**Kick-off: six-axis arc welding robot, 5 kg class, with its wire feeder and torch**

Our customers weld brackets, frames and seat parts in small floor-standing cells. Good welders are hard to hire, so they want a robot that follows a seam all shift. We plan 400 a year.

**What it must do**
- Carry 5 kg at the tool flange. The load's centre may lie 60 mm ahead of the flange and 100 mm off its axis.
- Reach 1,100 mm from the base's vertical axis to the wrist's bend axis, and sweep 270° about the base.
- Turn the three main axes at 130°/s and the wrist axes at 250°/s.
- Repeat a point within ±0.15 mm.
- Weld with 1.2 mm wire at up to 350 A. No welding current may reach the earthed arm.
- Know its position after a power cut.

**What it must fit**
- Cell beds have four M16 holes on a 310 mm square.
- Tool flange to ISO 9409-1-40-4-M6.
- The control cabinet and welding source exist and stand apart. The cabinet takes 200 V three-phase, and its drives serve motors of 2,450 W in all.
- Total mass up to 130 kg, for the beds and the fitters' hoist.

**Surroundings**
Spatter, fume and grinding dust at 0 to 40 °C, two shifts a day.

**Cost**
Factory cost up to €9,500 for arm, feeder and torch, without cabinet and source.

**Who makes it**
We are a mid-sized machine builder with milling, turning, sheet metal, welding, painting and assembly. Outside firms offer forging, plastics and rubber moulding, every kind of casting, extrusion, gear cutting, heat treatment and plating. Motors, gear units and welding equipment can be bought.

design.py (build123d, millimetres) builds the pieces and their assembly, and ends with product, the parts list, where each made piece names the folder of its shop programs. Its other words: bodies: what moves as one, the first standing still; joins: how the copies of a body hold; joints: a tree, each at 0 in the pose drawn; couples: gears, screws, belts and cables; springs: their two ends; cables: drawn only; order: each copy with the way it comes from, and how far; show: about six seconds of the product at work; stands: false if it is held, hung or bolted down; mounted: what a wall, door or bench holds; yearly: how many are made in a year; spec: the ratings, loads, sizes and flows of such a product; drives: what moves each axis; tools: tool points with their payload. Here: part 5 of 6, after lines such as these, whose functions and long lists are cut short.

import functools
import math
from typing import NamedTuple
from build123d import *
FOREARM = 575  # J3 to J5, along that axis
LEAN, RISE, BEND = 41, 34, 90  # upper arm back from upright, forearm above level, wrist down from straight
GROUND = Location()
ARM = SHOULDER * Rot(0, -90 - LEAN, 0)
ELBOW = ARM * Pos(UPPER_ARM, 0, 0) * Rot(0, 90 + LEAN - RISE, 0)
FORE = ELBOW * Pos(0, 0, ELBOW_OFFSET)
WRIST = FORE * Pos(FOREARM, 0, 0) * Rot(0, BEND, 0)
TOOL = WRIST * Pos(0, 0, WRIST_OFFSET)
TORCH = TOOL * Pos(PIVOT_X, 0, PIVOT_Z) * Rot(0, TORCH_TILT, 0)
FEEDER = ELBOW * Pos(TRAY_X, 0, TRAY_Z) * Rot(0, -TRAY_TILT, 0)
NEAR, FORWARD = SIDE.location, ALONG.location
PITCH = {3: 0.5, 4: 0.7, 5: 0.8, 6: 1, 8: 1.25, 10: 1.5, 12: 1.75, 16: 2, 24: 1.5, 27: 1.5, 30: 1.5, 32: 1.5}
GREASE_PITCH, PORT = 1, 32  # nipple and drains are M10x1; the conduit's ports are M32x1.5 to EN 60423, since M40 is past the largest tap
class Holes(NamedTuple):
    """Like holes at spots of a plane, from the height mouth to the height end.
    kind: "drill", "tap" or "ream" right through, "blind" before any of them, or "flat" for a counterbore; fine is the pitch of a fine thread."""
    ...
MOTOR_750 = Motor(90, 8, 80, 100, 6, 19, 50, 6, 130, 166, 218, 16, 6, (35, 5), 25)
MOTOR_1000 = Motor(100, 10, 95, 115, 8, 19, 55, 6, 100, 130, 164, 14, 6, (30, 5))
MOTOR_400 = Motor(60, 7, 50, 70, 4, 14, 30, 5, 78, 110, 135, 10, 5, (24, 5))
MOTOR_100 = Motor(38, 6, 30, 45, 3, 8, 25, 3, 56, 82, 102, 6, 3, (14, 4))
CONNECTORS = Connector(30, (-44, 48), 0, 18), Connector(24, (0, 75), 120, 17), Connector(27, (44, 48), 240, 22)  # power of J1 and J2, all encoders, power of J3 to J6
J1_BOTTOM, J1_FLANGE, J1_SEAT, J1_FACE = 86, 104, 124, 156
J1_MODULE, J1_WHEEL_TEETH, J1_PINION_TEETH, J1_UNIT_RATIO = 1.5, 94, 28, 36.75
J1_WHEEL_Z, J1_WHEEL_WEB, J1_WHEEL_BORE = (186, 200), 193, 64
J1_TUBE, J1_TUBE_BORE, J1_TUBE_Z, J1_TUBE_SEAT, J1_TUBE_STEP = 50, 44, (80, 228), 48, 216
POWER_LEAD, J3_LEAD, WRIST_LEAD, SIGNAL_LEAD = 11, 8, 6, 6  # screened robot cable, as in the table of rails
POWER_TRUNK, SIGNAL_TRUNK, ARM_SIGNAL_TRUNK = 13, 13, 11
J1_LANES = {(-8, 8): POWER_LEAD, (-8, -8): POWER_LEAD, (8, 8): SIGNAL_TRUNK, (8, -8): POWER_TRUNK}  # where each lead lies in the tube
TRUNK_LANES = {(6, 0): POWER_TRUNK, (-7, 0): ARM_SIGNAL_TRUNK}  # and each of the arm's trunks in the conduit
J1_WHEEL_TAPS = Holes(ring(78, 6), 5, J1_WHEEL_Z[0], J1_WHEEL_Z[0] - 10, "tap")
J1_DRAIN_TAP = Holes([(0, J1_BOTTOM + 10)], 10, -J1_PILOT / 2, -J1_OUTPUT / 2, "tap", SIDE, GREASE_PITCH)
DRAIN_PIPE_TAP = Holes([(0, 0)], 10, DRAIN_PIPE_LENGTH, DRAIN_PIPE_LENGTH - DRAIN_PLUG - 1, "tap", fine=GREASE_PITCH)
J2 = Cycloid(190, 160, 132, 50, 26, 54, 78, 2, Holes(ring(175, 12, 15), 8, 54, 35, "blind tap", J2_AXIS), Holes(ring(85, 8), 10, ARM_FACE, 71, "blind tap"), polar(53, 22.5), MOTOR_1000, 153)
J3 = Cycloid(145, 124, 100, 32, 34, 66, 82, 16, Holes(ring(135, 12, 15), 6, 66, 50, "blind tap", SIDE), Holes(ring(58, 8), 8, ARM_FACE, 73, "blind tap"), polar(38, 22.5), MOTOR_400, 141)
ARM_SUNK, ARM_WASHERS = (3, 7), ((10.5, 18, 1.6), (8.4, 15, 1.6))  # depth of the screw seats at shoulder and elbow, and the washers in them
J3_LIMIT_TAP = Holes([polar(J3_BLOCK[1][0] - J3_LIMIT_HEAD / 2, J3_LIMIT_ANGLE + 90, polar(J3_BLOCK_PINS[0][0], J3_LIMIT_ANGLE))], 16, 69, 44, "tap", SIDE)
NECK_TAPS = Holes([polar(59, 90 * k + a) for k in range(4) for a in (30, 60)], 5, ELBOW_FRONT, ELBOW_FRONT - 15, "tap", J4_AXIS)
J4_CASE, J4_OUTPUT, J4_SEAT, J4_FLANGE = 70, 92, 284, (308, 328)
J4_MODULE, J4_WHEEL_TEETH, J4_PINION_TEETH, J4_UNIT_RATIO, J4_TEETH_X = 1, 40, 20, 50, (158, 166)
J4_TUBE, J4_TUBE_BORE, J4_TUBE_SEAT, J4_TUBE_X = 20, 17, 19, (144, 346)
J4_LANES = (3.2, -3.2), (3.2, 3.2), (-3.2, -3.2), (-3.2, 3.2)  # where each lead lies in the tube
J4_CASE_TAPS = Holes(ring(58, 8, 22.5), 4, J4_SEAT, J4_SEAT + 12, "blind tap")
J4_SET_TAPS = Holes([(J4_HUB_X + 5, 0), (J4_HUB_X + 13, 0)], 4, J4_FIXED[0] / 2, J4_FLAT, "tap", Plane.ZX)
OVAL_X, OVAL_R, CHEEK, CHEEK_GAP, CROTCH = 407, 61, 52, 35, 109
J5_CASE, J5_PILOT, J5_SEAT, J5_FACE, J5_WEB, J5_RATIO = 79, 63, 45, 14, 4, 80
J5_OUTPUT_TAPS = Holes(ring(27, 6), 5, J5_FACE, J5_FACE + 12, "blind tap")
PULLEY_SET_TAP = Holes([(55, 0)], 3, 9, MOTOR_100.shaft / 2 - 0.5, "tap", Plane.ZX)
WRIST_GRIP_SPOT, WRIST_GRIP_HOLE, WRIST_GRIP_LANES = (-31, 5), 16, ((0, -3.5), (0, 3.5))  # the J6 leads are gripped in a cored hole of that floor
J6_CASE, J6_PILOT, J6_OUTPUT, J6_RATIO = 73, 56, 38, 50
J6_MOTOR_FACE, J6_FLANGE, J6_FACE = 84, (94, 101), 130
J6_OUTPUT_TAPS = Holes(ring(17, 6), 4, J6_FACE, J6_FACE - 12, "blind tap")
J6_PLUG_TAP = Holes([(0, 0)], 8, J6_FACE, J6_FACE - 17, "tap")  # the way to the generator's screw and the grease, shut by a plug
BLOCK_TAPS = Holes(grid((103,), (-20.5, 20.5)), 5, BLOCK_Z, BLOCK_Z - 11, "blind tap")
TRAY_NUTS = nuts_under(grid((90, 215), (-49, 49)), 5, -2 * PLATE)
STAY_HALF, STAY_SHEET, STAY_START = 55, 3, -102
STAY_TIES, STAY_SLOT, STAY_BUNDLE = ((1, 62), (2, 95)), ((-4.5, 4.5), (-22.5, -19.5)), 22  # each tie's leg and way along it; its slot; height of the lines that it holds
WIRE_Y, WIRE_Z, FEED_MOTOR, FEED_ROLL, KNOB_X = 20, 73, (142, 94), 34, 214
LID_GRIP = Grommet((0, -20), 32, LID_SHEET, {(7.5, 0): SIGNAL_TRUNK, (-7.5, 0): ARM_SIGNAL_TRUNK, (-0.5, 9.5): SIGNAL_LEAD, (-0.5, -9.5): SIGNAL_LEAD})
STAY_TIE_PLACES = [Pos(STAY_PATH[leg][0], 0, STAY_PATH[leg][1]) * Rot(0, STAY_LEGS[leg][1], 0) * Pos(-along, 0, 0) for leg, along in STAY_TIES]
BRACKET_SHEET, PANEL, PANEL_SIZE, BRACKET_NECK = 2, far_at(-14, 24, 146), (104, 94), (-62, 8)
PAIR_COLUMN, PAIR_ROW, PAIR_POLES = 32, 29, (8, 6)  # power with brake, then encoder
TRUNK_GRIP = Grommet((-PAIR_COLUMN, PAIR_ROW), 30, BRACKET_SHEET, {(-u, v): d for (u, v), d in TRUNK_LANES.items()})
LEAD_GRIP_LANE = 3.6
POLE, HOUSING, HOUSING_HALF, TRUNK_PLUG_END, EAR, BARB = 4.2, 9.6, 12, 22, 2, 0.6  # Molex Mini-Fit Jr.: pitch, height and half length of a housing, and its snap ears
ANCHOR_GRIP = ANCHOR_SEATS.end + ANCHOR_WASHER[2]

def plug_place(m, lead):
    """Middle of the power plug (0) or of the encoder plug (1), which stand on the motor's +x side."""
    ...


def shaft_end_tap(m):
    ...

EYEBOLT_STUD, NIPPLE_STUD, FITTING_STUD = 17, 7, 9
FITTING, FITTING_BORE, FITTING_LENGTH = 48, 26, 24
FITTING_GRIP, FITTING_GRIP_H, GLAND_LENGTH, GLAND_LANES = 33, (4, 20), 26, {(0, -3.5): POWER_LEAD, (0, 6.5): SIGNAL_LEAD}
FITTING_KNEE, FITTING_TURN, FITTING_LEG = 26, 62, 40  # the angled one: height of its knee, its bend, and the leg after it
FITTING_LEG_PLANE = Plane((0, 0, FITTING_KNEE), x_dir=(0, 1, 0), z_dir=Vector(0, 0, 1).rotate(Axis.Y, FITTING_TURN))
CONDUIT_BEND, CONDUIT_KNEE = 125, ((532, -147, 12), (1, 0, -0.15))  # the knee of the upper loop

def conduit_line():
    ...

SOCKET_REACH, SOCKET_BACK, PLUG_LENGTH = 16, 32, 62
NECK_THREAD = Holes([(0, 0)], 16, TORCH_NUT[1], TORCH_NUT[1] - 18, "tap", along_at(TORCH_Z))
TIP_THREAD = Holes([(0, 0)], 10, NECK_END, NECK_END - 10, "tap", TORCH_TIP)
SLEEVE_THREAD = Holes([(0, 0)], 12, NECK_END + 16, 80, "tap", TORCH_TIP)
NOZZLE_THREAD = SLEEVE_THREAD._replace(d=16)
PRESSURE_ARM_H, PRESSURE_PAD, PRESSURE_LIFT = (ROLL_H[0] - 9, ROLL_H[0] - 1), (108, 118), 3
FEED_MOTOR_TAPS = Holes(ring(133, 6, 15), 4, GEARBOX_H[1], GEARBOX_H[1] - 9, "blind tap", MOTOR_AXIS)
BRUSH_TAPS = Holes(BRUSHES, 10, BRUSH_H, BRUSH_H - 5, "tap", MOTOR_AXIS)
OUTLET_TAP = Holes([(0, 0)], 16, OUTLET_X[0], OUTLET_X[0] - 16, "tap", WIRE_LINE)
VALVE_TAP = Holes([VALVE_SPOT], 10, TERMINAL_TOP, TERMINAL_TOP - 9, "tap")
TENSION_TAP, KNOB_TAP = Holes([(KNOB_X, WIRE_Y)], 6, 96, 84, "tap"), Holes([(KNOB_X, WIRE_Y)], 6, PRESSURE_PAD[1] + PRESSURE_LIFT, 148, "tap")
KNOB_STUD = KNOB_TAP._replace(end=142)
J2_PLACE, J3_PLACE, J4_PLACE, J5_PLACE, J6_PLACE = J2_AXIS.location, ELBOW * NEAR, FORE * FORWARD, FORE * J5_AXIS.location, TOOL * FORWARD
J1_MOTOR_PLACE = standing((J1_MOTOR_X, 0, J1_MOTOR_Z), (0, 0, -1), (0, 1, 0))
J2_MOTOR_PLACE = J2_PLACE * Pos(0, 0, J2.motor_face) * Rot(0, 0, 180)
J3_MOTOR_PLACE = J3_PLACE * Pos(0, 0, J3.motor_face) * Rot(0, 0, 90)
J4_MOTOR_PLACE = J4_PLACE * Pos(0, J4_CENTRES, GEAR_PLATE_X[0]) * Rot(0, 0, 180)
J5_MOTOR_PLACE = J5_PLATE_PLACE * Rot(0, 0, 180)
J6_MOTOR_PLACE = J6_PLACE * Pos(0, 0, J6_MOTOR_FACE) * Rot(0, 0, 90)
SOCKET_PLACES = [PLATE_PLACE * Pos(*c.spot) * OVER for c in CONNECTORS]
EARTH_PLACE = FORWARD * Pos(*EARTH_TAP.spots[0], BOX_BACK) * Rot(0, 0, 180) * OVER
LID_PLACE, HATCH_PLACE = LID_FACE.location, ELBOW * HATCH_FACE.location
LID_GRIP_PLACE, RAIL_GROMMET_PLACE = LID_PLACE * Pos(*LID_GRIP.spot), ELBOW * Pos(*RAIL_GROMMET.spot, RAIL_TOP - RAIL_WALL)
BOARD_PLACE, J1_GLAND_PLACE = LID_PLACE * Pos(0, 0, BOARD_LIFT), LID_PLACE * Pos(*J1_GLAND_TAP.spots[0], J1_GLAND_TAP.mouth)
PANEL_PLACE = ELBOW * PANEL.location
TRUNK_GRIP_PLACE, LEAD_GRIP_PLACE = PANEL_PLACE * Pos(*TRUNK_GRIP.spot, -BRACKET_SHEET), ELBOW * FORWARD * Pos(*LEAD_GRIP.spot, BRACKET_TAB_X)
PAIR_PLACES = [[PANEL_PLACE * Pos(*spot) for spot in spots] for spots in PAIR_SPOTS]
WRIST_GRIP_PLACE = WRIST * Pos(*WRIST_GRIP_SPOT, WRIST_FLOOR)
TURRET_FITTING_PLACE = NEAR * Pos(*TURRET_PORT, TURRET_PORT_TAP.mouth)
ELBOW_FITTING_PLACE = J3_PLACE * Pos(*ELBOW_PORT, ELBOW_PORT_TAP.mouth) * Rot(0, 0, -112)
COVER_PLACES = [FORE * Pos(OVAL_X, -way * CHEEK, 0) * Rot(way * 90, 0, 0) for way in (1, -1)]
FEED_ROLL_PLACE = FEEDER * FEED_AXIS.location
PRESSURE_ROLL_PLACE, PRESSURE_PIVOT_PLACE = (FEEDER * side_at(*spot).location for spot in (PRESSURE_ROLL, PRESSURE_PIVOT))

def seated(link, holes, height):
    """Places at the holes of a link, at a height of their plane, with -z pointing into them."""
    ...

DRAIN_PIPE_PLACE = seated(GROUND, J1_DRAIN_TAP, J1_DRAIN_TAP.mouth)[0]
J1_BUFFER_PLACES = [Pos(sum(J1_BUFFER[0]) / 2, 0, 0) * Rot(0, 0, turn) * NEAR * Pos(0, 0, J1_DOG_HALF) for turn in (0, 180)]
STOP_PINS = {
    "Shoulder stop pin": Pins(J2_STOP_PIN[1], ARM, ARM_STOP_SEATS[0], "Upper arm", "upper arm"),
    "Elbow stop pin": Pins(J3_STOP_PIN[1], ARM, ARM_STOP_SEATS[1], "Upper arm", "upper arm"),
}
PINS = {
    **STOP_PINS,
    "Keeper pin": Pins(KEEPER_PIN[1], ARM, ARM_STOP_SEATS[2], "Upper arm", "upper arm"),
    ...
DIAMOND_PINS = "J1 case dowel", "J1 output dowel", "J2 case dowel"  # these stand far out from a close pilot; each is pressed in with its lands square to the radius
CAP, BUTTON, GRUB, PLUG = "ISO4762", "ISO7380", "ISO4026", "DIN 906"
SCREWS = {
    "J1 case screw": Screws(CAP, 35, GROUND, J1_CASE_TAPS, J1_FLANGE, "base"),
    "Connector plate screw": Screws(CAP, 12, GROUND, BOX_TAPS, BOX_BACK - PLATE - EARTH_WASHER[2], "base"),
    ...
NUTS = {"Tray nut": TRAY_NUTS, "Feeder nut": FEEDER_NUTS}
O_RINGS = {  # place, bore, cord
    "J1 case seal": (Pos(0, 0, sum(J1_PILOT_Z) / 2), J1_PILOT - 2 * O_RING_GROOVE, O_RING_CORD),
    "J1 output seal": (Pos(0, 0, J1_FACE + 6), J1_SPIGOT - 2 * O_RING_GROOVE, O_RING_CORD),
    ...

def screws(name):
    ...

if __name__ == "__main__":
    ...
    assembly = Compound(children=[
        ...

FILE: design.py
        *screws("Stay screw"),  # Stay screw
        *screws("Tray screw"),  # Tray screw
        *screws("Tray side screw"),  # Tray side screw
        *screws("Feeder screw"),  # Feeder screw
        *screws("Feeder motor screw"),  # Feeder motor screw
        *screws("J5 motor screw"),  # J5 motor screw
        *screws("J5 plate screw"),  # J5 plate screw
        *screws("J5 case screw"),  # J5 case screw
        *screws("Trunnion screw"),  # Trunnion screw
        *screws("Near cover screw"),  # Near cover screw
        *screws("Far cover screw"),  # Far cover screw
        *screws("Motor pulley screw"),  # Motor pulley screw
        *screws("Wrist pulley screw"),  # Wrist pulley screw
        *screws("J5 output screw"),  # J5 output screw
        *screws("Wrist lid screw"),  # Wrist lid screw
        *screws("Nose screw"),  # Nose screw
        *screws("J6 motor screw"),  # J6 motor screw
        *screws("J6 case screw"),  # J6 case screw
        *screws("J6 generator screw"),  # J6 generator screw
        *screws("J6 grease plug"),  # J6 grease plug
        *screws("Flange screw"),  # Flange screw
        *screws("Mount screw"),  # Mount screw
        *screws("Pivot pinch screw"),  # Pivot pinch screw
        *screws("Stem pinch screw"),  # Stem pinch screw
        *screws("Torch clamp screw"),  # Torch clamp screw
        *screws("Torch cap screw"),  # Torch cap screw
    ])

# ================================================================ the product
WHITE, GREY, BLACK, CONDUIT_BLACK = "#e6e4dc paint", "#63686c paint", "black plastic", "#36383b"


def made(material, finish, *names, **more):
    return {name: {"folder": name.lower().replace(" ", "_"), "material": material, "finish": finish, **more} for name in names}


def unit(bought, parts):
    """The parts of one bought unit: name -> (finish, grams, tapped holes or studs ...)."""
    listed = lambda taps: [thread for holes in taps for thread in (tapped(holes) if isinstance(holes, Holes) else holes)]
    return {name: {"bought": bought, "finish": finish, "grams": grams, **({"threads": listed(taps)} if taps else {})} for name, (finish, grams, *taps) in parts.items()}


def tapped(holes, outside=False):
    ends = lambda spot, h: [round(v, 4) for v in holes.on.from_local_coords((*spot, h))]
    return [{"male": outside, "d": holes.d, "pitch": holes.pitch, "from": ends(spot, holes.mouth), "to": ends(spot, holes.end)} for spot in holes.spots]


def studs(holes):
    return tapped(holes, True)


def male(d, start, end, fine=0):
    return {"male": True, "d": d, "pitch": fine or PITCH[d], "from": [0, 0, start], "to": [0, 0, end]}


def rubber(bought, material="rubber NBR", **more):
    return {"bought": bought, "material": material, "finish": "black rubber", **more}


def motor(prefix, rating, m, grams):
    bought = f"AC servo motor 200 V {rating} with oil seal, 24 V brake, absolute encoder and thermal protector"
    shares = ("stator", "#7d8080 paint", 0.55), ("brake", "#7d8080 paint", 0.18), ("encoder", "#8a8d8c paint", 0.07), ("rotor", "steel", 0.2, shaft_end_tap(m))
    return {**unit(bought, {f"{prefix} {part}": (finish, round(share * grams), *taps) for part, finish, share, *taps in shares}), f"{prefix} oil seal": rubber(bought)}


def connector(names, rating, c):
    kind = f"with cable clamp, shell M{c.thread}, key at {c.key} degrees, {rating}"
    return {names[0]: {"bought": f"keyed round socket {kind}", "finish": "zinc steel", "grams": 80, "threads": [male(c.thread, 0, -12), male(c.thread, 3, SOCKET_REACH)]},
            **unit(f"socket lock nut M{c.thread}x1.5", {names[1]: ("zinc steel", 15, Holes([(0, 0)], c.thread, 0, 5))}),
            **unit(f"keyed round plug {kind}", {names[2]: ("zinc steel", 120, Holes([(0, 0)], c.thread, 5, SOCKET_REACH))})}


def bought_pin(name, p):
    size = f"{round(p.seats.d)}x{p.length}"
    if name in DIAMOND_PINS:
        return {"bought": f"hardened diamond locating pin {size}, without shoulder", "finish": "steel", "grams": 3}
    return {"bought": f"hardened dowel pin ISO 8734 {size}", "finish": "steel", "grams": round(0.00785 * math.pi / 4 * p.seats.d ** 2 * p.length)} if name in STOP_PINS else {"bought": f"ISO2338 {size}"}


def bought_screw(name, s):
    if s.standard == PLUG:
        return {"bought": f"screw plug {PLUG} M{s.holes.d}x{s.holes.pitch}", "finish": "zinc steel", "grams": 4, "threads": [male(s.holes.d, 0, -s.length, s.holes.pitch)]}
    return {"bought": f"{s.standard} M{s.holes.d}x{s.length}", "finish": "blackened steel" if "clamp" in name else "zinc steel"}


CONNECTOR_PIECES = ("Socket", "Socket nut", "Plug"), ("Encoder socket", "Encoder socket nut", "Encoder plug"), ("Arm socket", "Arm socket nut", "Arm plug")
PIECES = {
    **made("cast iron", GREY, "Base"),
    **made("aluminium A356", GREY, "Turret"),
    **made("aluminium A356", WHITE, "Upper arm", "Elbow housing", "Neck", "Fork", "Oval cover", "Wrist body"),
    **made("mild steel S235", GREY, "Connector plate", "Turret lid"),
    **made("aluminium 1050-H14", GREY, "J2 motor cover"),
    **made("aluminium 1050-H14", WHITE, "J3 motor cover"),
    **made("aluminium 5052-H32", WHITE, "Elbow lid", "Wrist lid"),
    **made("aluminium 6061-T6", WHITE, "Wrist nose"),
    **made("case-hardening steel 16MnCr5", "steel", "J1 wheel", "J1 pinion", "J4 pinion"),
    **made("alloy steel 42CrMo4", "steel", "J4 shaft"),
    **made("steel C45", "blackened steel", "Trunnion", "Tool flange"),
    **made("aluminium 6061-T6", "aluminium", "J1 guard tube", "J4 guard tube", "J4 gear plate", "J6 motor ring"),
    **made("aluminium 6061-T6", "#9a938a anodised aluminium", "Torch mount", "Cranked arm", "Torch clamp", "Torch cap"),
    **made("mild steel S235", "zinc steel", "J5 motor plate"),
    **made("steel DC01", "black paint", "Conduit clamp"),
    **made("PP V0", "#1f5cb8 plastic", "Spatter wrap", flexible=True),
    **made("mild steel S235", WHITE, "Feeder rail", "Near cheek", "Far cheek", "Feeder tray", "Feeder guard", "Cable stay"),
    **made("acetal (POM)", BLACK, "Feeder insulator"),
    **made("FR4", "green plastic", "Battery board"),
    **made("felt", "#2c2c2c felt", "J4 face seal"),
    **made("aluminium 5052-H32", WHITE, "Elbow hatch"),
    **made("mild steel S235", GREY, "Bottom plate"),
    **made("aluminium A356", GREY, "Board cover"),
    **made("aluminium 5052-H32", "#e8b820 paint", "Lifting plate"),
    **made("steel DC01", "zinc steel", "Connector bracket"),
    **motor("J1", "750 W 2.4 N m", MOTOR_750, 4300),
    **motor("J2", "1 kW 3.2 N m", MOTOR_1000, 4700),
    **motor("J3", "400 W 1.3 N m", MOTOR_400, 1700),
    **motor("Wrist", "100 W 0.32 N m", MOTOR_100, 680),
    **unit("hollow cycloidal reducer 36.75:1 with main bearings, lip seal and grease outlet, 244 across", {"J1 reducer case": ("steel", 4200, J1_DRAIN_TAP), "J1 reducer output": ("steel", 9500), "J1 reducer input": ("steel", 1000, J1_WHEEL_TAPS)}),
    **unit("cycloidal reducer size 40E, 153:1, 412 N m, with main bearings and lip seal", {"J2 reducer case": ("#3a3d40 paint", 3500), "J2 reducer output": ("steel", 5500, J2.output_taps), "J2 input gear": ("steel", 250)}),
    **unit("cycloidal reducer size 20E, 141:1, 167 N m, with main bearings and lip seal", {"J3 reducer case": (WHITE, 1800), "J3 reducer output": ("steel", 2800, J3.output_taps), "J3 input gear": ("steel", 90)}),
    **unit("hollow strain wave reducer size 20, 50:1, with sealed crossed roller bearing and a hub of 35 k5", {"J4 reducer case": ("steel", 480, J4_CASE_TAPS), "J4 reducer output": ("steel", 740), "J4 wave generator": ("steel", 190, J4_SET_TAPS)}),
    **unit("strain wave reducer size 17, 80:1, with input shaft and sealed crossed roller bearing", {"J5 reducer case": ("steel", 430), "J5 reducer output": ("steel", 200, J5_OUTPUT_TAPS), "J5 wave generator": ("steel", 80)}),
    **unit("strain wave reducer size 14, 50:1, with sealed crossed roller bearing", {"J6 reducer case": ("steel", 320), "J6 reducer output": ("steel", 150, J6_OUTPUT_TAPS, J6_PLUG_TAP), "J6 wave generator": ("steel", 50)}),
    **unit("ball bearing 6812 2RS, 60x78x10", {"J1 bearing inner": ("steel", 35), "J1 bearing outer": ("steel", 70)}),
    **unit("ball bearing 6808 2RS, 40x52x7", {"J5 bearing inner": ("steel", 11), "J5 bearing outer": ("steel", 22)}),
    **unit("ball bearing 6705 2RS, 25x32x4", {"J4 bearing inner": ("steel", 3), "J4 bearing outer": ("steel", 4)}),
    **unit("ball bearing 6807 2RS, 35x47x7", {"J4 fixed bearing inner": ("steel", 10), "J4 fixed bearing outer": ("steel", 19)}),
    "J4 snap ring": {"bought": "snap ring SW 35 for a shaft, without lugs", "material": "spring steel", "finish": "blackened steel", "grams": 3},
    **{name: rubber(f"ORING {inside:g}x{cord:g}") for name, (_, inside, cord) in O_RINGS.items()},
    "J6 lip seal": rubber("rotary shaft seal 48x56x4"), "Tube grommet": rubber("slit end bush for a 17 bore"), "Tube grip": rubber("slit cord grip for a 17 bore, four leads"), "Harness grip": rubber("slit cord grip for a 44 bore, four leads"),
    "Lid grip": rubber("slit cord grip grommet for a 32 hole, four leads"), "Trunk grip": rubber("slit cord grip grommet for a 30 hole, two leads"), "Lead grip": rubber("slit cord grip grommet for a 22 hole, four leads"),
    "Fitting grip": rubber("slit cord grip for a 33 bore, two leads"), "Wrist grip": rubber("slit cord grip for a 16 bore, two leads"), "Rail grommet": rubber("slit grommet for a 24 hole, two leads"),
    "Belt": rubber("timing belt HTD 440-5M-6", "rubber CR"),
    "J1 buffer": rubber("urethane bumper block 44x24x36 on a steel foot, two counterbored holes, 95 Shore A", "TPU", grams=55),
    "Stop pad": rubber("urethane ring 20x60x22, 95 Shore A", "TPU", grams=66), "Elbow stop pad": rubber("urethane ring 16x44x20, 95 Shore A", "TPU", grams=32),
    "Elbow stop block": rubber("urethane bumper block 54x24x20 with two holes, 95 Shore A", "TPU", grams=25),
    **{name: bought_pin(name, p) for name, p in PINS.items()},
    **{name: {"bought": "hardened washer ISO 7092 " + "x".join(f"{v:g}" for v in size), "finish": "zinc steel", "grams": 2} for name, size in zip(("Shoulder washer", "Elbow washer"), ARM_WASHERS)},
    **{name: {"bought": f"CLINCH M{holes.d}", "finish": "zinc steel"} for name, holes in NUTS.items()},
    **unit("timing pulley HTD 5M, 22 teeth, two flanges, bore 8 with keyway", {"Pulley": ("aluminium", 22, PULLEY_SET_TAP)}),
    **unit("timing pulley HTD 5M, 22 teeth, one flange, bore 8 with keyway", {"Wrist pulley": ("aluminium", 20, PULLEY_SET_TAP)}),
    "Eyebolt": {"bought": "eyebolt DIN 580 M10", "finish": "zinc steel", "grams": 90, "threads": [male(10, 0, -EYEBOLT_STUD)]},
    "Grease nipple": {"bought": "grease nipple DIN 71412 M10x1", "finish": "zinc steel", "grams": 10, "threads": [male(10, 0, -NIPPLE_STUD, GREASE_PITCH)]},
    **unit("grease nipple extension M10x1, 56 long", {"Drain pipe": ("zinc steel", 42, [male(10, 0, -NIPPLE_STUD, GREASE_PITCH)], DRAIN_PIPE_TAP)}),
    "J1 gland": {"bought": "cable gland M32x1.5 with a slit insert for two leads", "material": "PA6", "finish": "#4d5053 plastic", "grams": 30, "threads": [male(PORT, 0, -FITTING_STUD)]},
    "Straight fitting": {"bought": "conduit fitting M32x1.5, straight, with a seat for a cord grip", "material": "PA6", "finish": "#4d5053 plastic", "grams": 40, "threads": [male(PORT, 0, -FITTING_STUD)]},
    **unit("conduit fitting M32x1.5, angled, swivelling", {"Swivel base": ("#4d5053 plastic", 20, [male(PORT, 0, -FITTING_STUD)]), "Angled fitting": ("#4d5053 plastic", 55)}),
    **connector(CONNECTOR_PIECES[0], "16 poles, 250 V 23 A", CONNECTORS[0]), **connector(CONNECTOR_PIECES[1], "26 poles, 50 V 2 A", CONNECTORS[1]), **connector(CONNECTOR_PIECES[2], "28 poles, 250 V 10 A", CONNECTORS[2]),
    "J1 end washer": {"bought": "shaft end washer 6.6x26x2.5, hardened", "finish": "blackened steel", "grams": 10},
    "Earth lug": {"bought": "flag ring terminal M5, 6 mm2", "finish": "brass", "grams": 3},
    "Earth washer": {"bought": "toothed lock washer DIN 6798 M5", "finish": "zinc steel", "grams": 0.3},
    "Lid earth washer": {"bought": "toothed lock washer DIN 6798 M4", "finish": "zinc steel", "grams": 0.2},
    "Cable tie": {"bought": "cable tie 380x7.6", "material": "PA6", "finish": "#d8d8d0 plastic", "grams": 5},
    "Torch tie": {"bought": "cable tie 160x2.5", "material": "PA6", "finish": "#d8d8d0 plastic", "grams": 0.5},
    "Stay tie": {"bought": "cable tie 200x7.6", "material": "PA6", "finish": "#d8d8d0 plastic", "grams": 3},
    "Stand-off": {"bought": "STANDOFF M3x8"}, "Arm dowel": {"bought": "ISO2338 6x16"}, "Pivot pin": {"bought": "ISO2338 12x60"},
    **{f"{use} {end} plug": {"bought": f"{kind}, 4.2 pitch, {poles} poles, 600 V 9 A, coded for its axis", "material": "PA6", "finish": finish, "grams": poles / 2}
       for use, poles, finish in zip(("Power", "Signal"), PAIR_POLES, ("#d9d2b8 plastic", BLACK)) for end, kind in (("lead", "snap-in panel plug"), ("trunk", "latching receptacle"))},
    **unit("breakaway torch holder with collision switch 24 V", {"Torch holder": ("aluminium", 330, BLOCK_TAPS), "Holder boot": ("#77787a rubber", 25)}),
    **unit("robot MAG torch 350 A, air cooled, for 1.2 wire", {
        "Torch body": ("#26292b plastic", 380, NECK_THREAD), "Torch neck": ("#45484b plastic", 190, studs(NECK_THREAD), TIP_THREAD),
        "Contact tip": ("brass", 60, studs(TIP_THREAD), studs(SLEEVE_THREAD)), "Nozzle insulator": ("#3b3632 plastic", 8, SLEEVE_THREAD, studs(NOZZLE_THREAD)), "Gas nozzle": ("#a08c80 paint", 90, NOZZLE_THREAD)}),
    **unit("wire feeder with gear motor 24 V 65 W, 20 m/min, and gas valve 24 V", {
        "Feeder frame": ("#8d8c88 paint", 1300, FEED_MOTOR_TAPS, OUTLET_TAP, VALVE_TAP, TENSION_TAP), "Feeder motor": ("#a19d94 paint", 1500, BRUSH_TAPS), "Brush cap": (BLACK, 3, [male(10, 0, -5)]),
        "Feed roll": ("steel", 140), "Pressure arm": ("zinc steel", 110), "Pressure roll": ("steel", 80), "Pressure spring": ("steel", 4), "Tension stud": ("zinc steel", 12, studs(TENSION_TAP), studs(KNOB_STUD)), "Pressure knob": (BLACK, 40, KNOB_TAP),
        "Torch plug": ("#4d2630 plastic", 260, studs(OUTLET_TAP)), "Gas valve": ("#74684f paint", 110, studs(VALVE_TAP))}),
    "Insulating bush": {"bought": "cupped insulating bush M6, 9x15, cup 22x15, glass epoxy G10", "material": "FR4", "finish": "#b9c29a plastic", "grams": 6},
    "Insulating cap": rubber("push-in insulating cap for an 18.4 bore", "silicone"),
    "Feeder washer": {"bought": "large washer ISO 7093 M6", "finish": "zinc steel", "grams": 3},
    "Conduit": {"bought": "corrugated conduit, 40 outside, 33 bore", "material": "PA6", "flexible": True, "finish": CONDUIT_BLACK + " plastic", "grams": 110},
    "Anchor bolt": {"bought": "hexagon head screw M16, as long as the bed needs", "finish": "zinc steel", "grams": 80, "threads": [male(16, 0, -ANCHOR_GRIP)]}, "Anchor washer": {"bought": "ISO7089 M16", "finish": "zinc steel"},
    **{name: bought_screw(name, s) for name, s in SCREWS.items()},
}


def each(name, count=None):
    return [f"{name}-{k + 1}" for k in range(count or len(SCREWS[name].holes.spots))]


def one(*names):
    return [name if name[-1].isdigit() and name[-2] == "-" else f"{name}-1" for name in names]


def fixed_parts(prefix, copy=1):
    return [f"{prefix} {part}-{copy}" for part in ("stator", "brake", "encoder", "oil seal")]


def whole_motor(prefix, copy=1):
    return [*fixed_parts(prefix, copy), f"{prefix} rotor-{copy}"]


FEEDER_PARTS = [*one("Feeder frame", "Feeder motor", "Tension stud", "Pressure spring", "Pressure knob", "Torch plug", "Gas valve"), *each("Brush cap", 2)]
LEAD_PLUGS, TRUNK_PLUGS = ([*each(f"Power {end} plug", 4), *each(f"Signal {end} plug", 4)] for end in ("lead", "trunk"))
TORCH_PARTS = one("Torch body", "Torch neck", "Contact tip", "Nozzle insulator", "Gas nozzle")
BODIES = {
    "base": one("Base", "J1 reducer case"),
    "turret": [*one("Turret", "J1 reducer output", "J1 output seal", "J1 tube seal", "J1 motor seal", "J1 bearing outer", "J1 guard tube", "Harness grip", "Spatter wrap", "Grease nipple",
                    "Turret lid", "Lid grip", "Battery board", "Board cover", "Lifting plate", "J1 gland", "Straight fitting", "Fitting grip", "J2 reducer case", "J2 case seal", "J2 motor seal", "J2 motor cover"),
               *fixed_parts("J1"), *fixed_parts("J2"), *each("Cable tie", 2), *each("Eyebolt", 2), *each("Stand-off", 4), *each("J1 buffer", 2)],
    "upper arm": [*one("Upper arm", "J2 reducer output", "J3 reducer output", "Shoulder seal", "Elbow seal", "Conduit"), *each("Arm dowel", 2), *each("Conduit clamp", 2),
                  *one("Stop pad", "Elbow stop pad", "Elbow stop block"), *each("Shoulder washer", 8), *each("Elbow washer", 8)],
    "elbow": [*one("Elbow housing", "J3 reducer case", "J3 case seal", "J3 motor seal", "J3 motor cover", "Swivel base", "Elbow lid", "Elbow hatch", "Neck", "J4 gear plate", "J4 bearing outer", "J4 fixed bearing outer", "J4 reducer case",
                   "Feeder rail", "Rail grommet", "Cable stay", "Near cheek", "Far cheek", "Feeder tray", "Feeder guard", "Feeder insulator"), *fixed_parts("J3"), *fixed_parts("Wrist", 1), *FEEDER_PARTS,
              *one("Connector bracket", "Trunk grip", "Lead grip"), *LEAD_PLUGS, *TRUNK_PLUGS, *each("Insulating bush", 3), *each("Insulating cap", 3), *each("Feeder washer", 3), *each("Lid earth washer", 6), *each("Stay tie", 2), *each("Tray nut", 4), *each("Feeder nut", 3)],
    "forearm": [*one("Fork", "J4 reducer output", "J4 guard tube", "Tube grommet", "Tube grip", "J4 face seal", "J5 motor plate", "Belt", "J5 reducer case", "Trunnion", "J5 bearing inner"), *each("Oval cover", 2), *fixed_parts("Wrist", 2)],
    "wrist": [*one("Wrist body", "J5 reducer output", "J5 bearing outer", "Wrist grip", "Wrist lid", "J6 motor ring", "J6 reducer case", "Wrist nose", "J6 lip seal"), *fixed_parts("Wrist", 3)],
    "tool": [*one("Tool flange", "J6 reducer output", "Torch mount", "Pivot pin", "Cranked arm", "Torch holder", "Holder boot", "Torch clamp", "Torch cap", "Torch tie"), *TORCH_PARTS],
    "J1 input": one("J1 reducer input", "J1 wheel", "J1 bearing inner"),
    "J1 rotor": one("J1 rotor", "J1 pinion", "J1 end washer"),
    "J2 rotor": one("J2 rotor", "J2 input gear"),
    "J3 rotor": one("J3 rotor", "J3 input gear"),
    "J4 input": one("J4 shaft", "J4 wave generator", "J4 bearing inner", "J4 fixed bearing inner", "J4 snap ring"),
    "J4 rotor": one("Wrist rotor-1", "J4 pinion"),
    "J5 input": one("J5 wave generator", "Wrist pulley"),
    "J5 rotor": one("Wrist rotor-2", "Pulley-1"),
    "J6 rotor": one("Wrist rotor-3", "J6 wave generator"),
    "feed roll": one("Feed roll"),
    "pressure arm": one("Pressure arm"),
    "pressure roll": one("Pressure roll"),
    "swivel": one("Angled fitting"),
    "J3 limit screw": [],
}
for name, fastener in SCREWS.items():
    BODIES[fastener.body] += each(name)
for name, pin in PINS.items():
    BODIES[pin.body] += each(name, len(pin.seats.spots))


def point(link, at=(0, 0, 0)):
    return [round(v, 4) for v in (link * Pos(at)).position]


def toward(link, way=(0, 0, 1)):
    return [round(v, 7) for v in ((link * Pos(way)).position - link.position).normalized()]


def hinge(name, on, moves, place, height, limits=None, way=1):
    return {"name": name, "type": "hinge", "on": on, "moves": moves, "at": point(place, (0, 0, height)), "axis": toward(place, (0, 0, way)), **({"range": limits} if limits else {})}


LIMIT_SCREW_OUT = 360 * SCREWS["J3 limit screw"].length / J3_LIMIT_TAP.pitch
JOINTS = [
    hinge("J1", "base", "turret", GROUND, J1_SEAT, [-150, 150]),
    hinge("J2", "turret", "upper arm", J2_PLACE, J2.seat, [LEAN - 90, LEAN + 150], -1),
    # The bare arm's range, with the limit screw out. With the feeder's deck on, the controller keeps the stay 24 and more from floor, base, plugs, J1 motor and drum at any J1,
    # by straight lines between these points:    J2 at   -49  -40  -25   25   45   65 and on
    #                                   J3 no less than     6  -15  -60  -68  -94  -104
    {**hinge("J3", "upper arm", "elbow", J3_PLACE, J3.seat, [-158, 72], -1), "after": {"J3 limit screw": LIMIT_SCREW_OUT}},
    {**hinge("J3 limit screw", "elbow", "J3 limit screw", J3_PLACE * Pos(*J3_LIMIT_TAP.spots[0]), J3_LIMIT_TAP.mouth, [0, LIMIT_SCREW_OUT]), "type": "screw", "pitch": J3_LIMIT_TAP.pitch, "comes_out": True},
    hinge("J4", "elbow", "forearm", J4_PLACE, J4_FLANGE[0], [-170, 170]),
    hinge("J5", "forearm", "wrist", J5_PLACE, 0, [-95 - BEND, 145 - BEND], -1),  # 240 in all, most of it downward, since the wrist is offset
    hinge("J6", "wrist", "tool", J6_PLACE, J6_FACE - 10, [-200, 200]),
    hinge("J1 input", "turret", "J1 input", GROUND, J1_WHEEL_WEB),
    hinge("J1 motor", "turret", "J1 rotor", J1_MOTOR_PLACE, 0, way=-1),
    hinge("J2 motor", "turret", "J2 rotor", J2_MOTOR_PLACE, 0, way=-1),
    hinge("J3 motor", "elbow", "J3 rotor", J3_MOTOR_PLACE, 0, way=-1),
    hinge("J4 input", "elbow", "J4 input", J4_PLACE, J4_TEETH_X[0]),
    hinge("J4 motor", "elbow", "J4 rotor", J4_MOTOR_PLACE, 0),
    hinge("J5 input", "forearm", "J5 input", J5_PLACE, CHEEK, way=-1),
    hinge("J5 motor", "forearm", "J5 rotor", J5_MOTOR_PLACE, 0, way=-1),
    hinge("J6 motor", "wrist", "J6 rotor", J6_MOTOR_PLACE, 0),
    hinge("wire feed", "elbow", "feed roll", FEED_ROLL_PLACE, 0, way=-1),
    hinge("pressure arm", "elbow", "pressure arm", PRESSURE_PIVOT_PLACE, sum(PRESSURE_ARM_H) / 2, [-0.4, 1.4]),  # from roll on roll, without wire, to the knob's sleeve
    hinge("pressure roll", "pressure arm", "pressure roll", PRESSURE_ROLL_PLACE, -WIRE_Y),
    {**hinge("conduit swivel", "elbow", "swivel", ELBOW_FITTING_PLACE, 7), "slack": True},
]

J1_STAGE, J4_STAGE = J1_WHEEL_TEETH / J1_PINION_TEETH, J4_WHEEL_TEETH / J4_PINION_TEETH
COUPLES = [
    {"follows": "J1 input", "drive": "J1", "ratio": J1_UNIT_RATIO, "between": one("J1 reducer input", "J1 reducer output"), "unit": True},
    {"follows": "J1 motor", "drive": "J1 input", "ratio": -J1_STAGE, "between": one("J1 pinion", "J1 wheel")},
    {"follows": "J2 motor", "drive": "J2", "ratio": J2.ratio, "between": one("J2 input gear", "J2 reducer output"), "unit": True},
    {"follows": "J3 motor", "drive": "J3", "ratio": -J3.ratio, "between": one("J3 input gear", "J3 reducer output"), "unit": True},
    {"follows": "J4 input", "drive": "J4", "ratio": -J4_UNIT_RATIO, "between": one("J4 wave generator", "J4 reducer output"), "unit": True},
    {"follows": "J4 motor", "drive": "J4 input", "ratio": -J4_STAGE, "between": one("J4 pinion", "J4 shaft")},
    {"follows": "J5 input", "drive": "J5", "ratio": -J5_RATIO, "between": one("J5 wave generator", "J5 reducer output"), "unit": True},
    {"follows": "J5 motor", "drive": "J5 input", "between": one("Wrist pulley", "Pulley"), "belt": "Belt-1"},
    {"follows": "J6 motor", "drive": "J6", "ratio": -J6_RATIO, "between": one("J6 wave generator", "J6 reducer output"), "unit": True},
]
# Ratings at the joint: motor torque x ratio x 0.85 (0.7 through a strain wave), and no more than the reducer bears.
DRIVES = [
    {"joint": "J1", "by": one("J1 stator", "J1 rotor"), "rated": 250, "peak": 750, "speed": 150, "brake": True},
    {"joint": "J2", "by": one("J2 stator", "J2 rotor"), "rated": 412, "peak": 1029, "speed": 150, "brake": True},
    {"joint": "J3", "by": one("J3 stator", "J3 rotor"), "rated": 155, "peak": 412, "speed": 150, "brake": True},
    {"joint": "J4", "by": ["Wrist stator-1", "Wrist rotor-1"], "rated": 22, "peak": 56, "speed": 300, "brake": True},
    {"joint": "J5", "by": ["Wrist stator-2", "Wrist rotor-2"], "rated": 18, "peak": 43, "speed": 300, "brake": True},
    {"joint": "J6", "by": ["Wrist stator-3", "Wrist rotor-3"], "rated": 7, "peak": 23, "speed": 450, "brake": True},
    {"joint": "wire feed", "by": one("Feeder frame", "Feed roll"), "rated": 2.5, "peak": 5, "speed": 1120},
]
JOINS = [
    # Of each ball bearing one ring is pressed; the other slides on when the joint goes together.
    *[[*one(a, b), "press"] for a, b in (("J1 bearing inner", "J1 reducer input"), ("J4 bearing inner", "J4 shaft"), ("J4 fixed bearing inner", "J4 wave generator"), ("J5 bearing outer", "Wrist body"))],
    *[[*one(a, b), "press"] for a, b in (("J1 guard tube", "Turret"), ("Harness grip", "J1 guard tube"), ("J4 guard tube", "Fork"), ("J6 lip seal", "Wrist nose"), ("J4 face seal", "J4 reducer output"), ("Pivot pin", "Torch mount"))],
    *[[*one(a, b), "press"] for a, b in (("Stop pad", "Shoulder stop pin"), ("Elbow stop pad", "Elbow stop pin-1"), ("Elbow stop block", "Elbow stop pin-2"), ("Elbow stop block", "Keeper pin"))],
    *[[copy, *one(pin.host), "press"] for name, pin in PINS.items() for copy in each(name, len(pin.seats.spots))],
    *[[copy, "Far cheek-1" if y > 0 else "Near cheek-1", "press"] for copy, (_, y) in zip(each("Tray nut", 4), TRAY_NUTS.spots)],
    *[[copy, "Feeder tray-1", "press"] for copy in each("Feeder nut", 3)],
    *[[copy, "Upper arm-1", "press"] for copy in each("Arm dowel", 2)],
    *[[copy, "Turret lid-1", "press"] for copy in each("Stand-off", 4)],
    *[[*one(a, b), "snap"] for a, b in (("Lid grip", "Turret lid"), ("Trunk grip", "Connector bracket"), ("Lead grip", "Connector bracket"), ("Rail grommet", "Feeder rail"), ("J4 snap ring", "J4 wave generator"))],
    *[[copy, "Connector bracket-1", "snap"] for copy in LEAD_PLUGS], *[[*pair, "snap"] for pair in zip(TRUNK_PLUGS, LEAD_PLUGS)],
    *[[*pair, "press"] for pair in (one("Fitting grip", "Straight fitting"), one("Wrist grip", "Wrist body"), *zip(each("Insulating cap", 3), each("Insulating bush", 3)))],
    *[[copy, "Spatter wrap-1", "tie"] for copy in each("Cable tie", 2)], *[[copy, "Cable stay-1", "tie"] for copy in each("Stay tie", 2)], [*one("Torch tie", "Torch body"), "tie"],
    [*one("Spatter wrap", "J1 stator"), "clamp"], *[[copy, "Conduit-1", "clamp"] for copy in each("Conduit clamp", 2)],
    *[[copy, "J4 guard tube-1", "press"] for copy in one("Tube grommet", "Tube grip")],
    [*one("Cranked arm", "Pivot pin"), "clamp"], [*one("Cranked arm", "Torch holder"), "clamp"], [*one("Torch cap", "Torch body"), "clamp"],
    *[[*one(a, b), "weld"] for a, b in (("Feeder guard", "Feeder tray"), ("Near cheek", "Feeder rail"), ("Far cheek", "Feeder rail"))],
]


def put(copies, link=None, way=(0, 0, 1), travel=60):
    copies = one(copies) if isinstance(copies, str) and copies[0] != "@" else [copies] if isinstance(copies, str) else copies
    return {"put": copies, **({"from": toward(link, way), "travel": travel} if link else {})}


def drive_in(name):
    s = SCREWS[name]
    return put(each(name), seated(s.link, s.holes, s.head)[0], travel=s.length + 10)


def press_in(name):
    p = PINS[name]
    return put(each(name, len(p.seats.spots)), seated(p.link, p.seats, p.seats.end)[0], travel=p.length)


def round_corner(copy, link, *moves):
    """A small part that is brought in by hand; the moves, in the axes of link, lead from its place outward."""
    return {"put": [copy], "path": [[round(Vector(move).length * v, 4) for v in toward(link, move)] for move in moves]}


def group(name, *steps):
    return {"group": name, "steps": list(steps)}


def wound(copies):  # O-rings are stretched into their grooves, the belt is laid on its pulleys and the wrap is sprung round its motor
    return {"put": copies, "in_place": "wound"}


BACK = (0, 0, -1)
SOCKETS, SOCKET_NUTS, PLUGS = (one(*names) for names in zip(*CONNECTOR_PIECES))
ORDER = [
    group("turret",
          put("Turret"), press_in("J1 output dowel"), press_in("J2 case dowel"), drive_in("J2 drain plug"), *[put(copy, place, travel=40) for copy, place in zip(each("J1 buffer", 2), J1_BUFFER_PLACES)],
          drive_in("Near buffer screw"), drive_in("Far buffer screw"),
          group("J1 guard tube", put("J1 guard tube"), put("Harness grip", GROUND, travel=20)), put("@J1 guard tube", GROUND, BACK, 90),
          group("J1 reducer", put(one("J1 reducer case", "J1 reducer output", "J1 reducer input")), wound(one("J1 case seal", "J1 output seal", "J1 tube seal")), put("J1 wheel", GROUND), drive_in("J1 wheel screw"),
                put(one("J1 bearing inner", "J1 bearing outer"), GROUND, travel=30)),
          group("base", put("Base"), press_in("J1 case dowel"), put("@J1 reducer", GROUND, BACK, 230), drive_in("J1 case screw"),
                put("Drain pipe", DRAIN_PIPE_PLACE), drive_in("J1 drain plug"), drive_in("Collar plug")),
          put("@base", GROUND, BACK, 160),
          drive_in("J1 output screw"),
          group("connector plate", put("Connector plate"), put(SOCKETS, SOCKET_PLACES[0], travel=45), put(SOCKET_NUTS, SOCKET_PLACES[0], BACK, 40)),
          put("@connector plate", SOCKET_PLACES[0], travel=45), put("Earth lug", EARTH_PLACE, travel=20), put(each("Earth washer", 5), EARTH_PLACE, travel=20), drive_in("Earth screw"), drive_in("Connector plate screw"),
          put("Bottom plate", GROUND, BACK, 20), drive_in("Bottom plate screw")),
    put("@turret"), put(each("Anchor washer", 4), GROUND, travel=20), put(each("Anchor bolt", 4), GROUND, travel=60),
    put(PLUGS, SOCKET_PLACES[0], travel=30), put(each("Eyebolt", 2), GROUND, travel=30),
    group("J1 motor", put(whole_motor("J1")), put("J1 pinion", J1_MOTOR_PLACE), put("J1 end washer", J1_MOTOR_PLACE, travel=15), drive_in("J1 gear screw")),
    put("J1 motor seal", GROUND, travel=200), put("@J1 motor", GROUND, travel=240), drive_in("J1 motor screw"), drive_in("J1 vent plug"), drive_in("Clip screw"), put("Grease nipple", NEAR, travel=20),
    wound(one("Spatter wrap")), {"put": each("Cable tie", 2), "in_place": "tied"},
    put("Straight fitting", NEAR, travel=40), put("Fitting grip", NEAR, travel=30), put("J1 gland", LID_PLACE, travel=25),
    put("J2 motor seal", NEAR, BACK, 80), put(whole_motor("J2"), NEAR, BACK, 130), drive_in("J2 motor screw"),
    group("J2 reducer", put(one("J2 reducer case", "J2 reducer output", "J2 input gear")), wound(one("J2 case seal"))),
    put("@J2 reducer", NEAR, travel=90), drive_in("J2 case screw"), drive_in("J2 gear screw"),
    put("J2 motor cover", NEAR, BACK, 120), drive_in("J2 cover screw"),
    group("turret lid", put("Turret lid"), put(each("Stand-off", 4), LID_PLACE, BACK, 20), put("Battery board", LID_PLACE, travel=20), drive_in("Board screw")),
    put("@turret lid", LID_PLACE, travel=30), drive_in("Turret lid screw"),  # the encoder leads slide in its bare hole as it goes on, and are gripped afterwards
    put("Lid grip", LID_PLACE, travel=30), put("Board cover", LID_PLACE, travel=50), drive_in("Board cover screw"),
    put("Lifting plate", LID_PLACE, travel=20), drive_in("Lifting plate screw"),
    group("upper arm", put("Upper arm"), put(each("Arm dowel", 2), NEAR, BACK, 20), put(one("Shoulder seal", "Elbow seal"), NEAR, BACK, 10), drive_in("Shoulder grease plug"), drive_in("Elbow grease plug"),
          press_in("Shoulder stop pin"), press_in("Elbow stop pin"), press_in("Keeper pin"), put(one("Stop pad", "Elbow stop pad", "Elbow stop block"), NEAR, BACK, 30)),
    put("@upper arm", NEAR, travel=40), put(each("Shoulder washer", 8), NEAR, travel=15), drive_in("Shoulder screw"),
    group("elbow",
          put("Elbow housing"), press_in("J3 case dowel"), press_in("Neck dowel"), put(one("Swivel base", "Angled fitting"), NEAR, travel=30), drive_in("J3 drain plug"),
          put("J3 motor seal", NEAR, BACK, 100), put(whole_motor("J3"), NEAR, BACK, 130), drive_in("J3 motor screw"),
          group("J3 reducer", put(one("J3 reducer case", "J3 reducer output", "J3 input gear")), wound(one("J3 case seal"))),
          put("@J3 reducer", NEAR, travel=70), drive_in("J3 case screw"), drive_in("J3 gear screw"), put("J3 motor cover", NEAR, BACK, 90), drive_in("J3 cover screw")),
    put("@elbow", NEAR, BACK, 40), put(each("Elbow washer", 8), NEAR, travel=15), drive_in("Elbow screw"), drive_in("J3 limit screw"),
    group("forearm",
          put("Fork"), press_in("J4 output dowel"), press_in("J5 case dowel"),
          group("J4 guard tube", put("J4 guard tube"), put("Tube grommet", J4_PLACE, BACK, 15), put("Tube grip", J4_PLACE, travel=15)), put("@J4 guard tube", J4_PLACE, BACK, 30),
          group("J4 shaft", put("J4 shaft"), put(one("J4 bearing inner", "J4 bearing outer"), J4_PLACE, BACK, 15)),
          # The wave generator comes loose with its reducer. It stands on the anvil while its bearing is pressed on, and then slides into the flexspline.
          group("J4 wave generator", put("J4 wave generator"), put(one("J4 fixed bearing inner", "J4 fixed bearing outer"), J4_PLACE, BACK, 35), put("J4 snap ring", J4_PLACE, BACK, 25)),
          group("J4 reducer", put(one("J4 reducer case", "J4 reducer output")), press_in("J4 case dowel"),
                put("@J4 wave generator", J4_PLACE, BACK, 35), put("@J4 shaft", J4_PLACE, BACK, 35), drive_in("J4 shaft set screw"), put("J4 face seal", J4_PLACE, travel=15)),
          put("@J4 reducer", J4_PLACE, BACK, 190), drive_in("J4 output screw"),
          put("Neck", J4_PLACE, BACK, 185), drive_in("J4 case screw"), drive_in("J4 grease plug"),
          group("J4 motor", put("J4 gear plate"), put(whole_motor("Wrist", 1), J4_PLACE, BACK, 35), drive_in("J4 motor screw"), put("J4 pinion", J4_PLACE, travel=25), drive_in("J4 pinion set screw")),
          put("@J4 motor", J4_PLACE, BACK, 40), drive_in("Gear plate screw")),
    put("@forearm", J4_PLACE, travel=125),
    *[round_corner(copy, J4_PLACE, (0, 0, 22), (u / 2, v / 2, 0)) for copy, (u, v) in zip(each("Neck screw"), NECK_TAPS.spots)],  # tightened with an angle-head torque wrench, since the collar stands in a driver's way
    group("wrist body", put("Wrist body"), press_in("Nose dowel"), press_in("J5 output dowel"), put(one("J5 bearing inner", "J5 bearing outer"), J5_PLACE, BACK, 15), round_corner("Wrist grip-1", WRIST, (0, 0, 12), (40, -WRIST_GRIP_SPOT[1], 0), (0, 0, 55))),
    put("@wrist body", J4_PLACE, travel=125),
    group("J5 reducer", put(one("J5 reducer case", "J5 reducer output", "J5 wave generator")), put("Wrist pulley", J5_PLACE, travel=20), drive_in("Wrist pulley screw")),
    put("@J5 reducer", J5_PLACE, travel=55), drive_in("J5 case screw"), drive_in("J5 output screw"),
    put("Trunnion", J5_PLACE, BACK, 40), drive_in("Trunnion screw"),
    group("J5 motor", put("J5 motor plate"), put(whole_motor("Wrist", 2), J5_PLACE, BACK, 35), drive_in("J5 motor screw"), put("Pulley", J5_PLACE, travel=20), drive_in("Motor pulley screw")),
    put("@J5 motor", J5_PLACE, travel=130), wound(one("Belt")), drive_in("J5 plate screw"),
    group("nose",
          put("J6 motor ring"), put(whole_motor("Wrist", 3), J6_PLACE, BACK, 35), drive_in("J6 motor screw"),
          # The dowel is pressed in before the wave generator is fitted, so that an anvil bears on the output from behind.
          group("J6 reducer", put(one("J6 reducer case", "J6 reducer output")), press_in("J6 output dowel"), put("J6 wave generator", J6_PLACE, BACK, 25)),
          put("@J6 reducer", J6_PLACE, travel=30), drive_in("J6 generator screw"), drive_in("J6 grease plug"),
          group("wrist nose", put("Wrist nose"), press_in("J6 case dowel")), put("@wrist nose", J6_PLACE, travel=50), drive_in("J6 case screw"), put("J6 lip seal", J6_PLACE, travel=15),
          put("Tool flange", J6_PLACE, travel=35), drive_in("Flange screw")),
    put("@nose", J6_PLACE, travel=125), drive_in("Nose screw"),
    put("Wrist lid", WRIST, travel=30), drive_in("Wrist lid screw"),
    put("Oval cover-1", COVER_PLACES[0], travel=30), drive_in("Near cover screw"), put("Oval cover-2", COVER_PLACES[1], travel=30), drive_in("Far cover screw"),
    group("connector bracket", put("Connector bracket"), put(LEAD_PLUGS, PANEL_PLACE, BACK, 20), put("Trunk grip", PANEL_PLACE, travel=15), put("Lead grip", LEAD_GRIP_PLACE, BACK, 15)),
    put("@connector bracket", ELBOW, travel=130), drive_in("Bracket screw"), put(TRUNK_PLUGS, PANEL_PLACE, travel=50),
    put("Elbow lid", ELBOW, travel=20), put(each("Lid earth washer", 6), ELBOW, travel=10), drive_in("Elbow lid screw"),
    put("Conduit", NEAR, travel=50), put(each("Conduit clamp", 2), NEAR, travel=50), drive_in("Lower clamp screw"), drive_in("Upper clamp screw"),
    put("Elbow hatch", HATCH_PLACE, travel=20), drive_in("Hatch screw"),
    *[group(name, put(name), put(each("Tray nut", 4)[k::2], FEEDER, BACK, 10)) for k, name in enumerate(("Near cheek", "Far cheek"))],
    group("stand", put("Feeder rail"), put("@Near cheek", ELBOW, travel=30), put("@Far cheek", ELBOW, travel=30)),
    put("@stand", ELBOW, travel=30), drive_in("Rail screw"), put("Rail grommet", ELBOW, travel=15), put("Cable stay", ELBOW, travel=30), drive_in("Stay screw"),
    group("tray", put("Feeder tray"), put(each("Feeder nut", 3), FEEDER, BACK, 10), put("Feeder guard", NEAR, travel=20)),
    put("@tray", FEEDER, travel=70), drive_in("Tray screw"), drive_in("Tray side screw"),
    put("Feeder insulator", FEEDER, travel=30), put([*FEEDER_PARTS, *one("Feed roll", "Pressure arm", "Pressure roll")], FEEDER, travel=60),
    drive_in("Feeder motor screw"), put(each("Insulating bush", 3), FEEDER, travel=20), put(each("Feeder washer", 3), FEEDER, travel=20), drive_in("Feeder screw"),
    put(each("Insulating cap", 3), FEEDER, travel=10), {"put": each("Stay tie", 2), "in_place": "tied"},
    group("torch mount", put("Torch mount"), press_in("Tool dowel"), put("Cranked arm", TOOL, travel=40), put("Pivot pin", NEAR, travel=70)),  # the pin is pressed in on the bench, so that J6 bears none of it
    put("@torch mount", J6_PLACE, travel=30), drive_in("Mount screw"), drive_in("Pivot pinch screw"),
    put(one("Torch holder", "Holder boot"), TORCH, (1, 0, 0), 40), drive_in("Stem pinch screw"), put("Torch clamp", TORCH, travel=30), drive_in("Torch clamp screw"),
    put(TORCH_PARTS, TORCH, travel=50), put("Torch cap", TORCH, travel=30), drive_in("Torch cap screw"), {"put": one("Torch tie"), "in_place": "tied"},
]

X, Y, Z = Vector(1, 0, 0), Vector(0, 1, 0), Vector(0, 0, 1)


def via(body, link, *stations):
    """Stations of a cable on one body: each a point and a heading, in the coordinates of link."""
    return [[body, point(link, at), toward(link, way)] for at, way in stations]


def cable(d, finish, *runs):
    return {"d": d, "finish": f"{finish} rubber", "through": [station for run in runs for station in run]}


def into_plug(body, place, m, lead, face, run=0):
    """The end of a lead, on the face of a motor's plug that looks along face (X, Z or -Z); run is its straight length before."""
    end = plug_place(m, lead) + face * m.plug * (0.5 if face == X else 0.8)
    return via(body, place, *[(end + face * length, -face) for length in sorted({run, 0}, reverse=True)])


def from_socket(k, lead, shift, *loop):
    """From the back of a socket, in a slack loop over the bottom plate, and up a lane of the J1 guard tube, at whose top it is gripped."""
    lane = list(J1_LANES)[lead]
    return [*via("base", SOCKET_PLACES[k], ((shift, 0, -SOCKET_BACK), -Z)), *via("base", GROUND, *loop, ((*lane, J1_TUBE_Z[0]), Z)), *via("turret", GROUND, ((*lane, J1_TUBE_STEP), Z), ((*lane, J1_TUBE_Z[1] + 2), Z))]


def in_turret(*stations):
    return via("turret", GROUND, *stations)


def in_elbow(*stations):
    return via("elbow", ELBOW, *stations)


def on_feeder(*stations):
    return via("elbow", FEEDER, *stations)


def bend(centre, start, way, angles):
    """Stations on a circle: from centre + start, setting out along way."""
    turns = [(math.cos(math.radians(angle)), math.sin(math.radians(angle))) for angle in angles]
    return [(centre + start * cos + way * start.length * sin, way * cos - start.normalized() * sin) for cos, sin in turns]


def fan(finish, body, place, start, end, top):
    """Past its grip a lead has no sheath: its cores arch to their plug as a slack, flat band."""
    start, end = Vector(start), Vector(end)
    back = Vector(start.X - end.X, start.Y - end.Y).normalized() * FAN_BEND
    up, down = (Vector(at.X, at.Y, top - FAN_BEND) for at in (start, end))
    return cable(FAN, finish, via(body, place, (start, Z), *bend(up - back, back, Z, (0, 45, 90)), *bend(down + back, back, Z, (90, 135, 180)), (end, -Z)))


def through_grommet(body, place, g, k, way):
    return via(body, place, *[((*list(g.lanes)[k], h), Z * way) for h in (-2, g.sheet + 2)[::way]])


def through_lid(k, way):
    return through_grommet("turret", LID_GRIP_PLACE, LID_GRIP, k, way)


def through_gland(k):
    return via("turret", J1_GLAND_PLACE, *[((*list(GLAND_LANES)[k], h), Z) for h in (-FITTING_STUD, GLAND_LENGTH)])


def conduit_run(side=0):
    """The conduit's lower loop, its length on the arm, and its upper loop; side shifts a cable off its middle."""
    line = conduit_line()
    on_arm = via("upper arm", ARM, *[(line @ (k / 8) - Z * side, line % (k / 8)) for k in range(9)])
    lower = via("turret", TURRET_FITTING_PLACE, ((side, 0, FITTING_LENGTH), Z)) + in_turret(*[(Vector(at) + X * side, way) for at, way in CONDUIT_LOOP])
    upper = via("elbow", ARM, (Vector(CONDUIT_KNEE[0]) - Z * side, CONDUIT_KNEE[1])) + via("swivel", ELBOW_FITTING_PLACE * FITTING_LEG_PLANE.location, ((side, 0, FITTING_LEG), -Z))
    return lower + on_arm[:1], on_arm[1:-1], on_arm[-1:] + upper


def to_elbow(k):
    """Through the grip in the turret's fitting, along the conduit, and through the grip in the connector bracket."""
    side = list(TRUNK_LANES)[k][0]
    return [*via("turret", TURRET_FITTING_PLACE, ((side, 0, -FITTING_STUD - 2), Z)), *sum(conduit_run(side), []), *via("swivel", ELBOW_FITTING_PLACE * FITTING_LEG_PLANE.location, ((side, 0, FITTING_KNEE + 3), -Z)),
            *via("elbow", ELBOW_FITTING_PLACE, ((0, side, -3), -Z), ((0, side, -FITTING_STUD), -Z)), *through_grommet("elbow", TRUNK_GRIP_PLACE, TRUNK_GRIP, k, 1)]


def from_panel(axis, lead, *loop):
    return via("elbow", PAIR_PLACES[lead][axis - 3], ((0, 0, -HOUSING_HALF), -Z)) + in_elbow(*loop)


def through_j4(axis, lead, *loop):
    """Through the grip in the bracket's tab, back under it, and along a lane of the J4 guard tube. The two grips are 470 and more apart: 360 degrees a metre at most."""
    k = 2 * (axis - 5) + lead
    y, z = J4_LANES[k]
    u, v = math.copysign(LEAD_GRIP_LANE, y), math.copysign(LEAD_GRIP_LANE, -z)
    turn = via("elbow", LEAD_GRIP_PLACE, ((u, v, BRACKET_SHEET + 2), -Z), *bend(Vector(u, -LEAD_TURN, -2), Y * (LEAD_TURN + v), -Z, range(0, 181, 30)))
    return [*from_panel(axis, lead, *loop), *turn, *via("elbow", FORE, ((-20, y - 24, z - 10), X), ((90, y, z), X)), *via("forearm", FORE, ((J4_TUBE_X[1] - 6, y, z), X), ((J4_TUBE_X[1] + 2, y, z), X))]


def through_wrist(k, *loop):
    """From the trunnion, through the grip in the wrist's floor."""
    return via("wrist", WRIST, *loop) + via("wrist", WRIST_GRIP_PLACE, *[((*WRIST_GRIP_LANES[k], h), Z) for h in (-8, 2)])


def through_trunnion(z, *fork):
    """Round the J5 motor, under the far cover and into the trunnion."""
    return via("forearm", FORE, *fork, ((FOREARM - 3, CHEEK - 12, z), (0.2, -1, 0)))


def tied(tie, y, height):
    return via("elbow", ELBOW * STAY_TIE_PLACES[tie], ((0, y, STAY_SHEET + height), -X))


def down_stay(height):
    """A thin line: through the upper tie, over the stay's knee and through the lower tie."""
    knee = STAY_TIES[1][1] + (STAY_SHEET + height) / 2
    return [*tied(0, -28, height), *via("elbow", ELBOW * STAY_TIE_PLACES[1], ((knee, -28, STAY_SHEET + height), (-1, 0, 0.5))), *tied(1, -49.5, height)]


# From the turret's fitting to the lower clamp the conduit is 415 long. At its longest reach, with J2 at 70, it needs 380 for bends of three diameters.
CONDUIT_LOOP = ((121, -129, 219), (0.2, -1, -0.1)), ((161, -233, 288), (0.2, -0.25, 1))
FAN, FAN_BEND, LEAD_TURN = 3, 10.5, 23.5
BOARD_FANS = {"trunk": 28, "arm": 33, "J1": 28, "J2": 33}  # how high each arches, in the order of the grip's lanes
POWER, SIGNAL, SUPPLY, LEAD = "#c8641e", "#2e6b45", "#6c6e6c", "#2b2c2e"
# The controller and the welding source stand in cabinets of their own.
# Rail                                  Feeds                                               By
# 200 V 3-phase, six servo drives       J1 (5.4 A, 16 peak), J2 (7.2 A, 21 peak)            socket M30, a lead to each: 4 x 1.5 + 2 x 0.5 mm2, 11 across
#                                       J3 (2.5 A, 8 peak), J4 to J6 (1 A, 3 peak each)     socket M27, arm power trunk (4 x 0.5 + 17 x 0.25 mm2, 13 across), connector bracket,
#                                                                                           a lead to each: J3 4 x 0.5 + 2 x 0.25 mm2, 8 across; the others 6 x 0.25 mm2, 6 across
# 24 V 3 A, brake relay                 six spring-applied brakes (0.3 to 0.8 A each)       a pair in each motor's power lead
# 5 V 1.5 A, from the drives            six absolute encoders (0.16 A each), serial pairs   socket M24, trunk with a 0.2 mm2 supply pair for each, battery board, J1 and J2 leads,
#                                                                                           arm encoder trunk, connector bracket, a lead to each; J6 loses 0.12 V in the robot
# 3.6 V cell on the battery board       the encoders' turn counters while the power is off  a core in each encoder lead
# 24 V 5 A, welding source              feeder motor (2.7 A), gas valve (0.3 A)             feeder control cable, thick branch through the rail
# 16 to 36 V 350 A, welding source      contact tip                                         welding cable, feeder frame, torch cable
# 24 V stop circuit, two channels       collision switch in the torch holder                pair in the torch cable, switch lead, thin branch through the rail, feeder control cable
# Each motor's thermal protector is read by its encoder, which reports it on the serial pair. Every lead is screened, and the screens run unbroken through board and plugs to the sockets' shells.
# Each length that flexes lies between two grips: socket clamp and harness grip at J1, fitting grip and trunk grip at J2 and J3, lead grip and tube grip at J4, tube grip and wrist grip at J5.
# The stop buttons on pendant and cabinet lie in the stop circuit: it drops the drives' contactor and the brake relay, and stops the arc. Each rail has its breaker or fuse in its cabinet.
# The earth screw sits in the bare metal of the base, and toothed washers bond the connector plate to it. Each link that carries a motor is earthed by the earth core of that motor's lead;
# the upper arm carries only sheathed leads in a plastic conduit.
CABLES = [
    # from the controller
    *[cable(c.cable, SUPPLY, via("base", place, ((0, 0, PLUG_LENGTH), Z)), via("base", GROUND, ((-470, c.spot[0] - 25, c.cable / 2 + 1), (-1, -0.4, 0)))) for c, place in zip(CONNECTORS, SOCKET_PLACES)],
    cable(6, "#3f9a6a", via("base", EARTH_PLACE, ((12, 0, 14), Z)), via("base", GROUND, ((-300, -96, 24), (-1, -0.1, -0.25)), ((-450, -116, 4), (-1, -0.4, 0)))),
    # base to turret
    cable(POWER_LEAD, POWER, from_socket(0, 0, 6, ((-94, -106, 13), (0.6, -1, 0.1)), ((71, -102, 14), (0.2, 0.9, 0)), ((-1, 0, 38), (-0.4, 0.5, 1))), in_turret(((11, 2, 302), (0.4, 0, 1)), ((30, 11, 348), (0.4, 0.5, 1))), through_gland(0),
          in_turret(((17, 131, 377), (-1, 0.6, 0.1)), ((-64, 110, 386), (-0.7, -1, 0.1))), into_plug("turret", J1_MOTOR_PLACE, MOTOR_750, 0, X)),
    cable(POWER_LEAD, POWER, from_socket(0, 1, -6, ((-68, -113, 43), (1, -0.9, -0.1)), ((94, -105, 14), (0.2, 1, 0)), ((62, -35, 13), (-1, 0.7, 0.1))), in_turret(((63, -11, 304), (1, 0.2, 0.5)), ((93, -1, 318), (1, 0.5, 0.5))),
          into_plug("turret", J2_MOTOR_PLACE, MOTOR_1000, 0, Z, 55)),
    cable(SIGNAL_TRUNK, SIGNAL, from_socket(1, 2, 0, ((-102, 56, 90), (0.4, 0.8, 0.2)), ((61, 124, 37), (0.7, -1, -0.7)), ((52, 45, 14), (-0.8, -1, 0.2))), in_turret(((12, 18, 259), (0.3, 0.8, 1))), through_lid(0, 1)),
    cable(POWER_TRUNK, POWER, from_socket(2, 3, 0, ((-78, 108, 36), (1, 1, -0.2)), ((90, 97, 18), (0.3, -1, -0.1)), ((46, 7, 21), (-1, -0.6, 0.5))),
          in_turret(((25, -1, 270), (1, 0.4, 0.9)), ((70, 11, 281), (0.9, 0.1, -0.2)), ((111, 3, 251), (0.6, -0.6, -1))), to_elbow(0)),
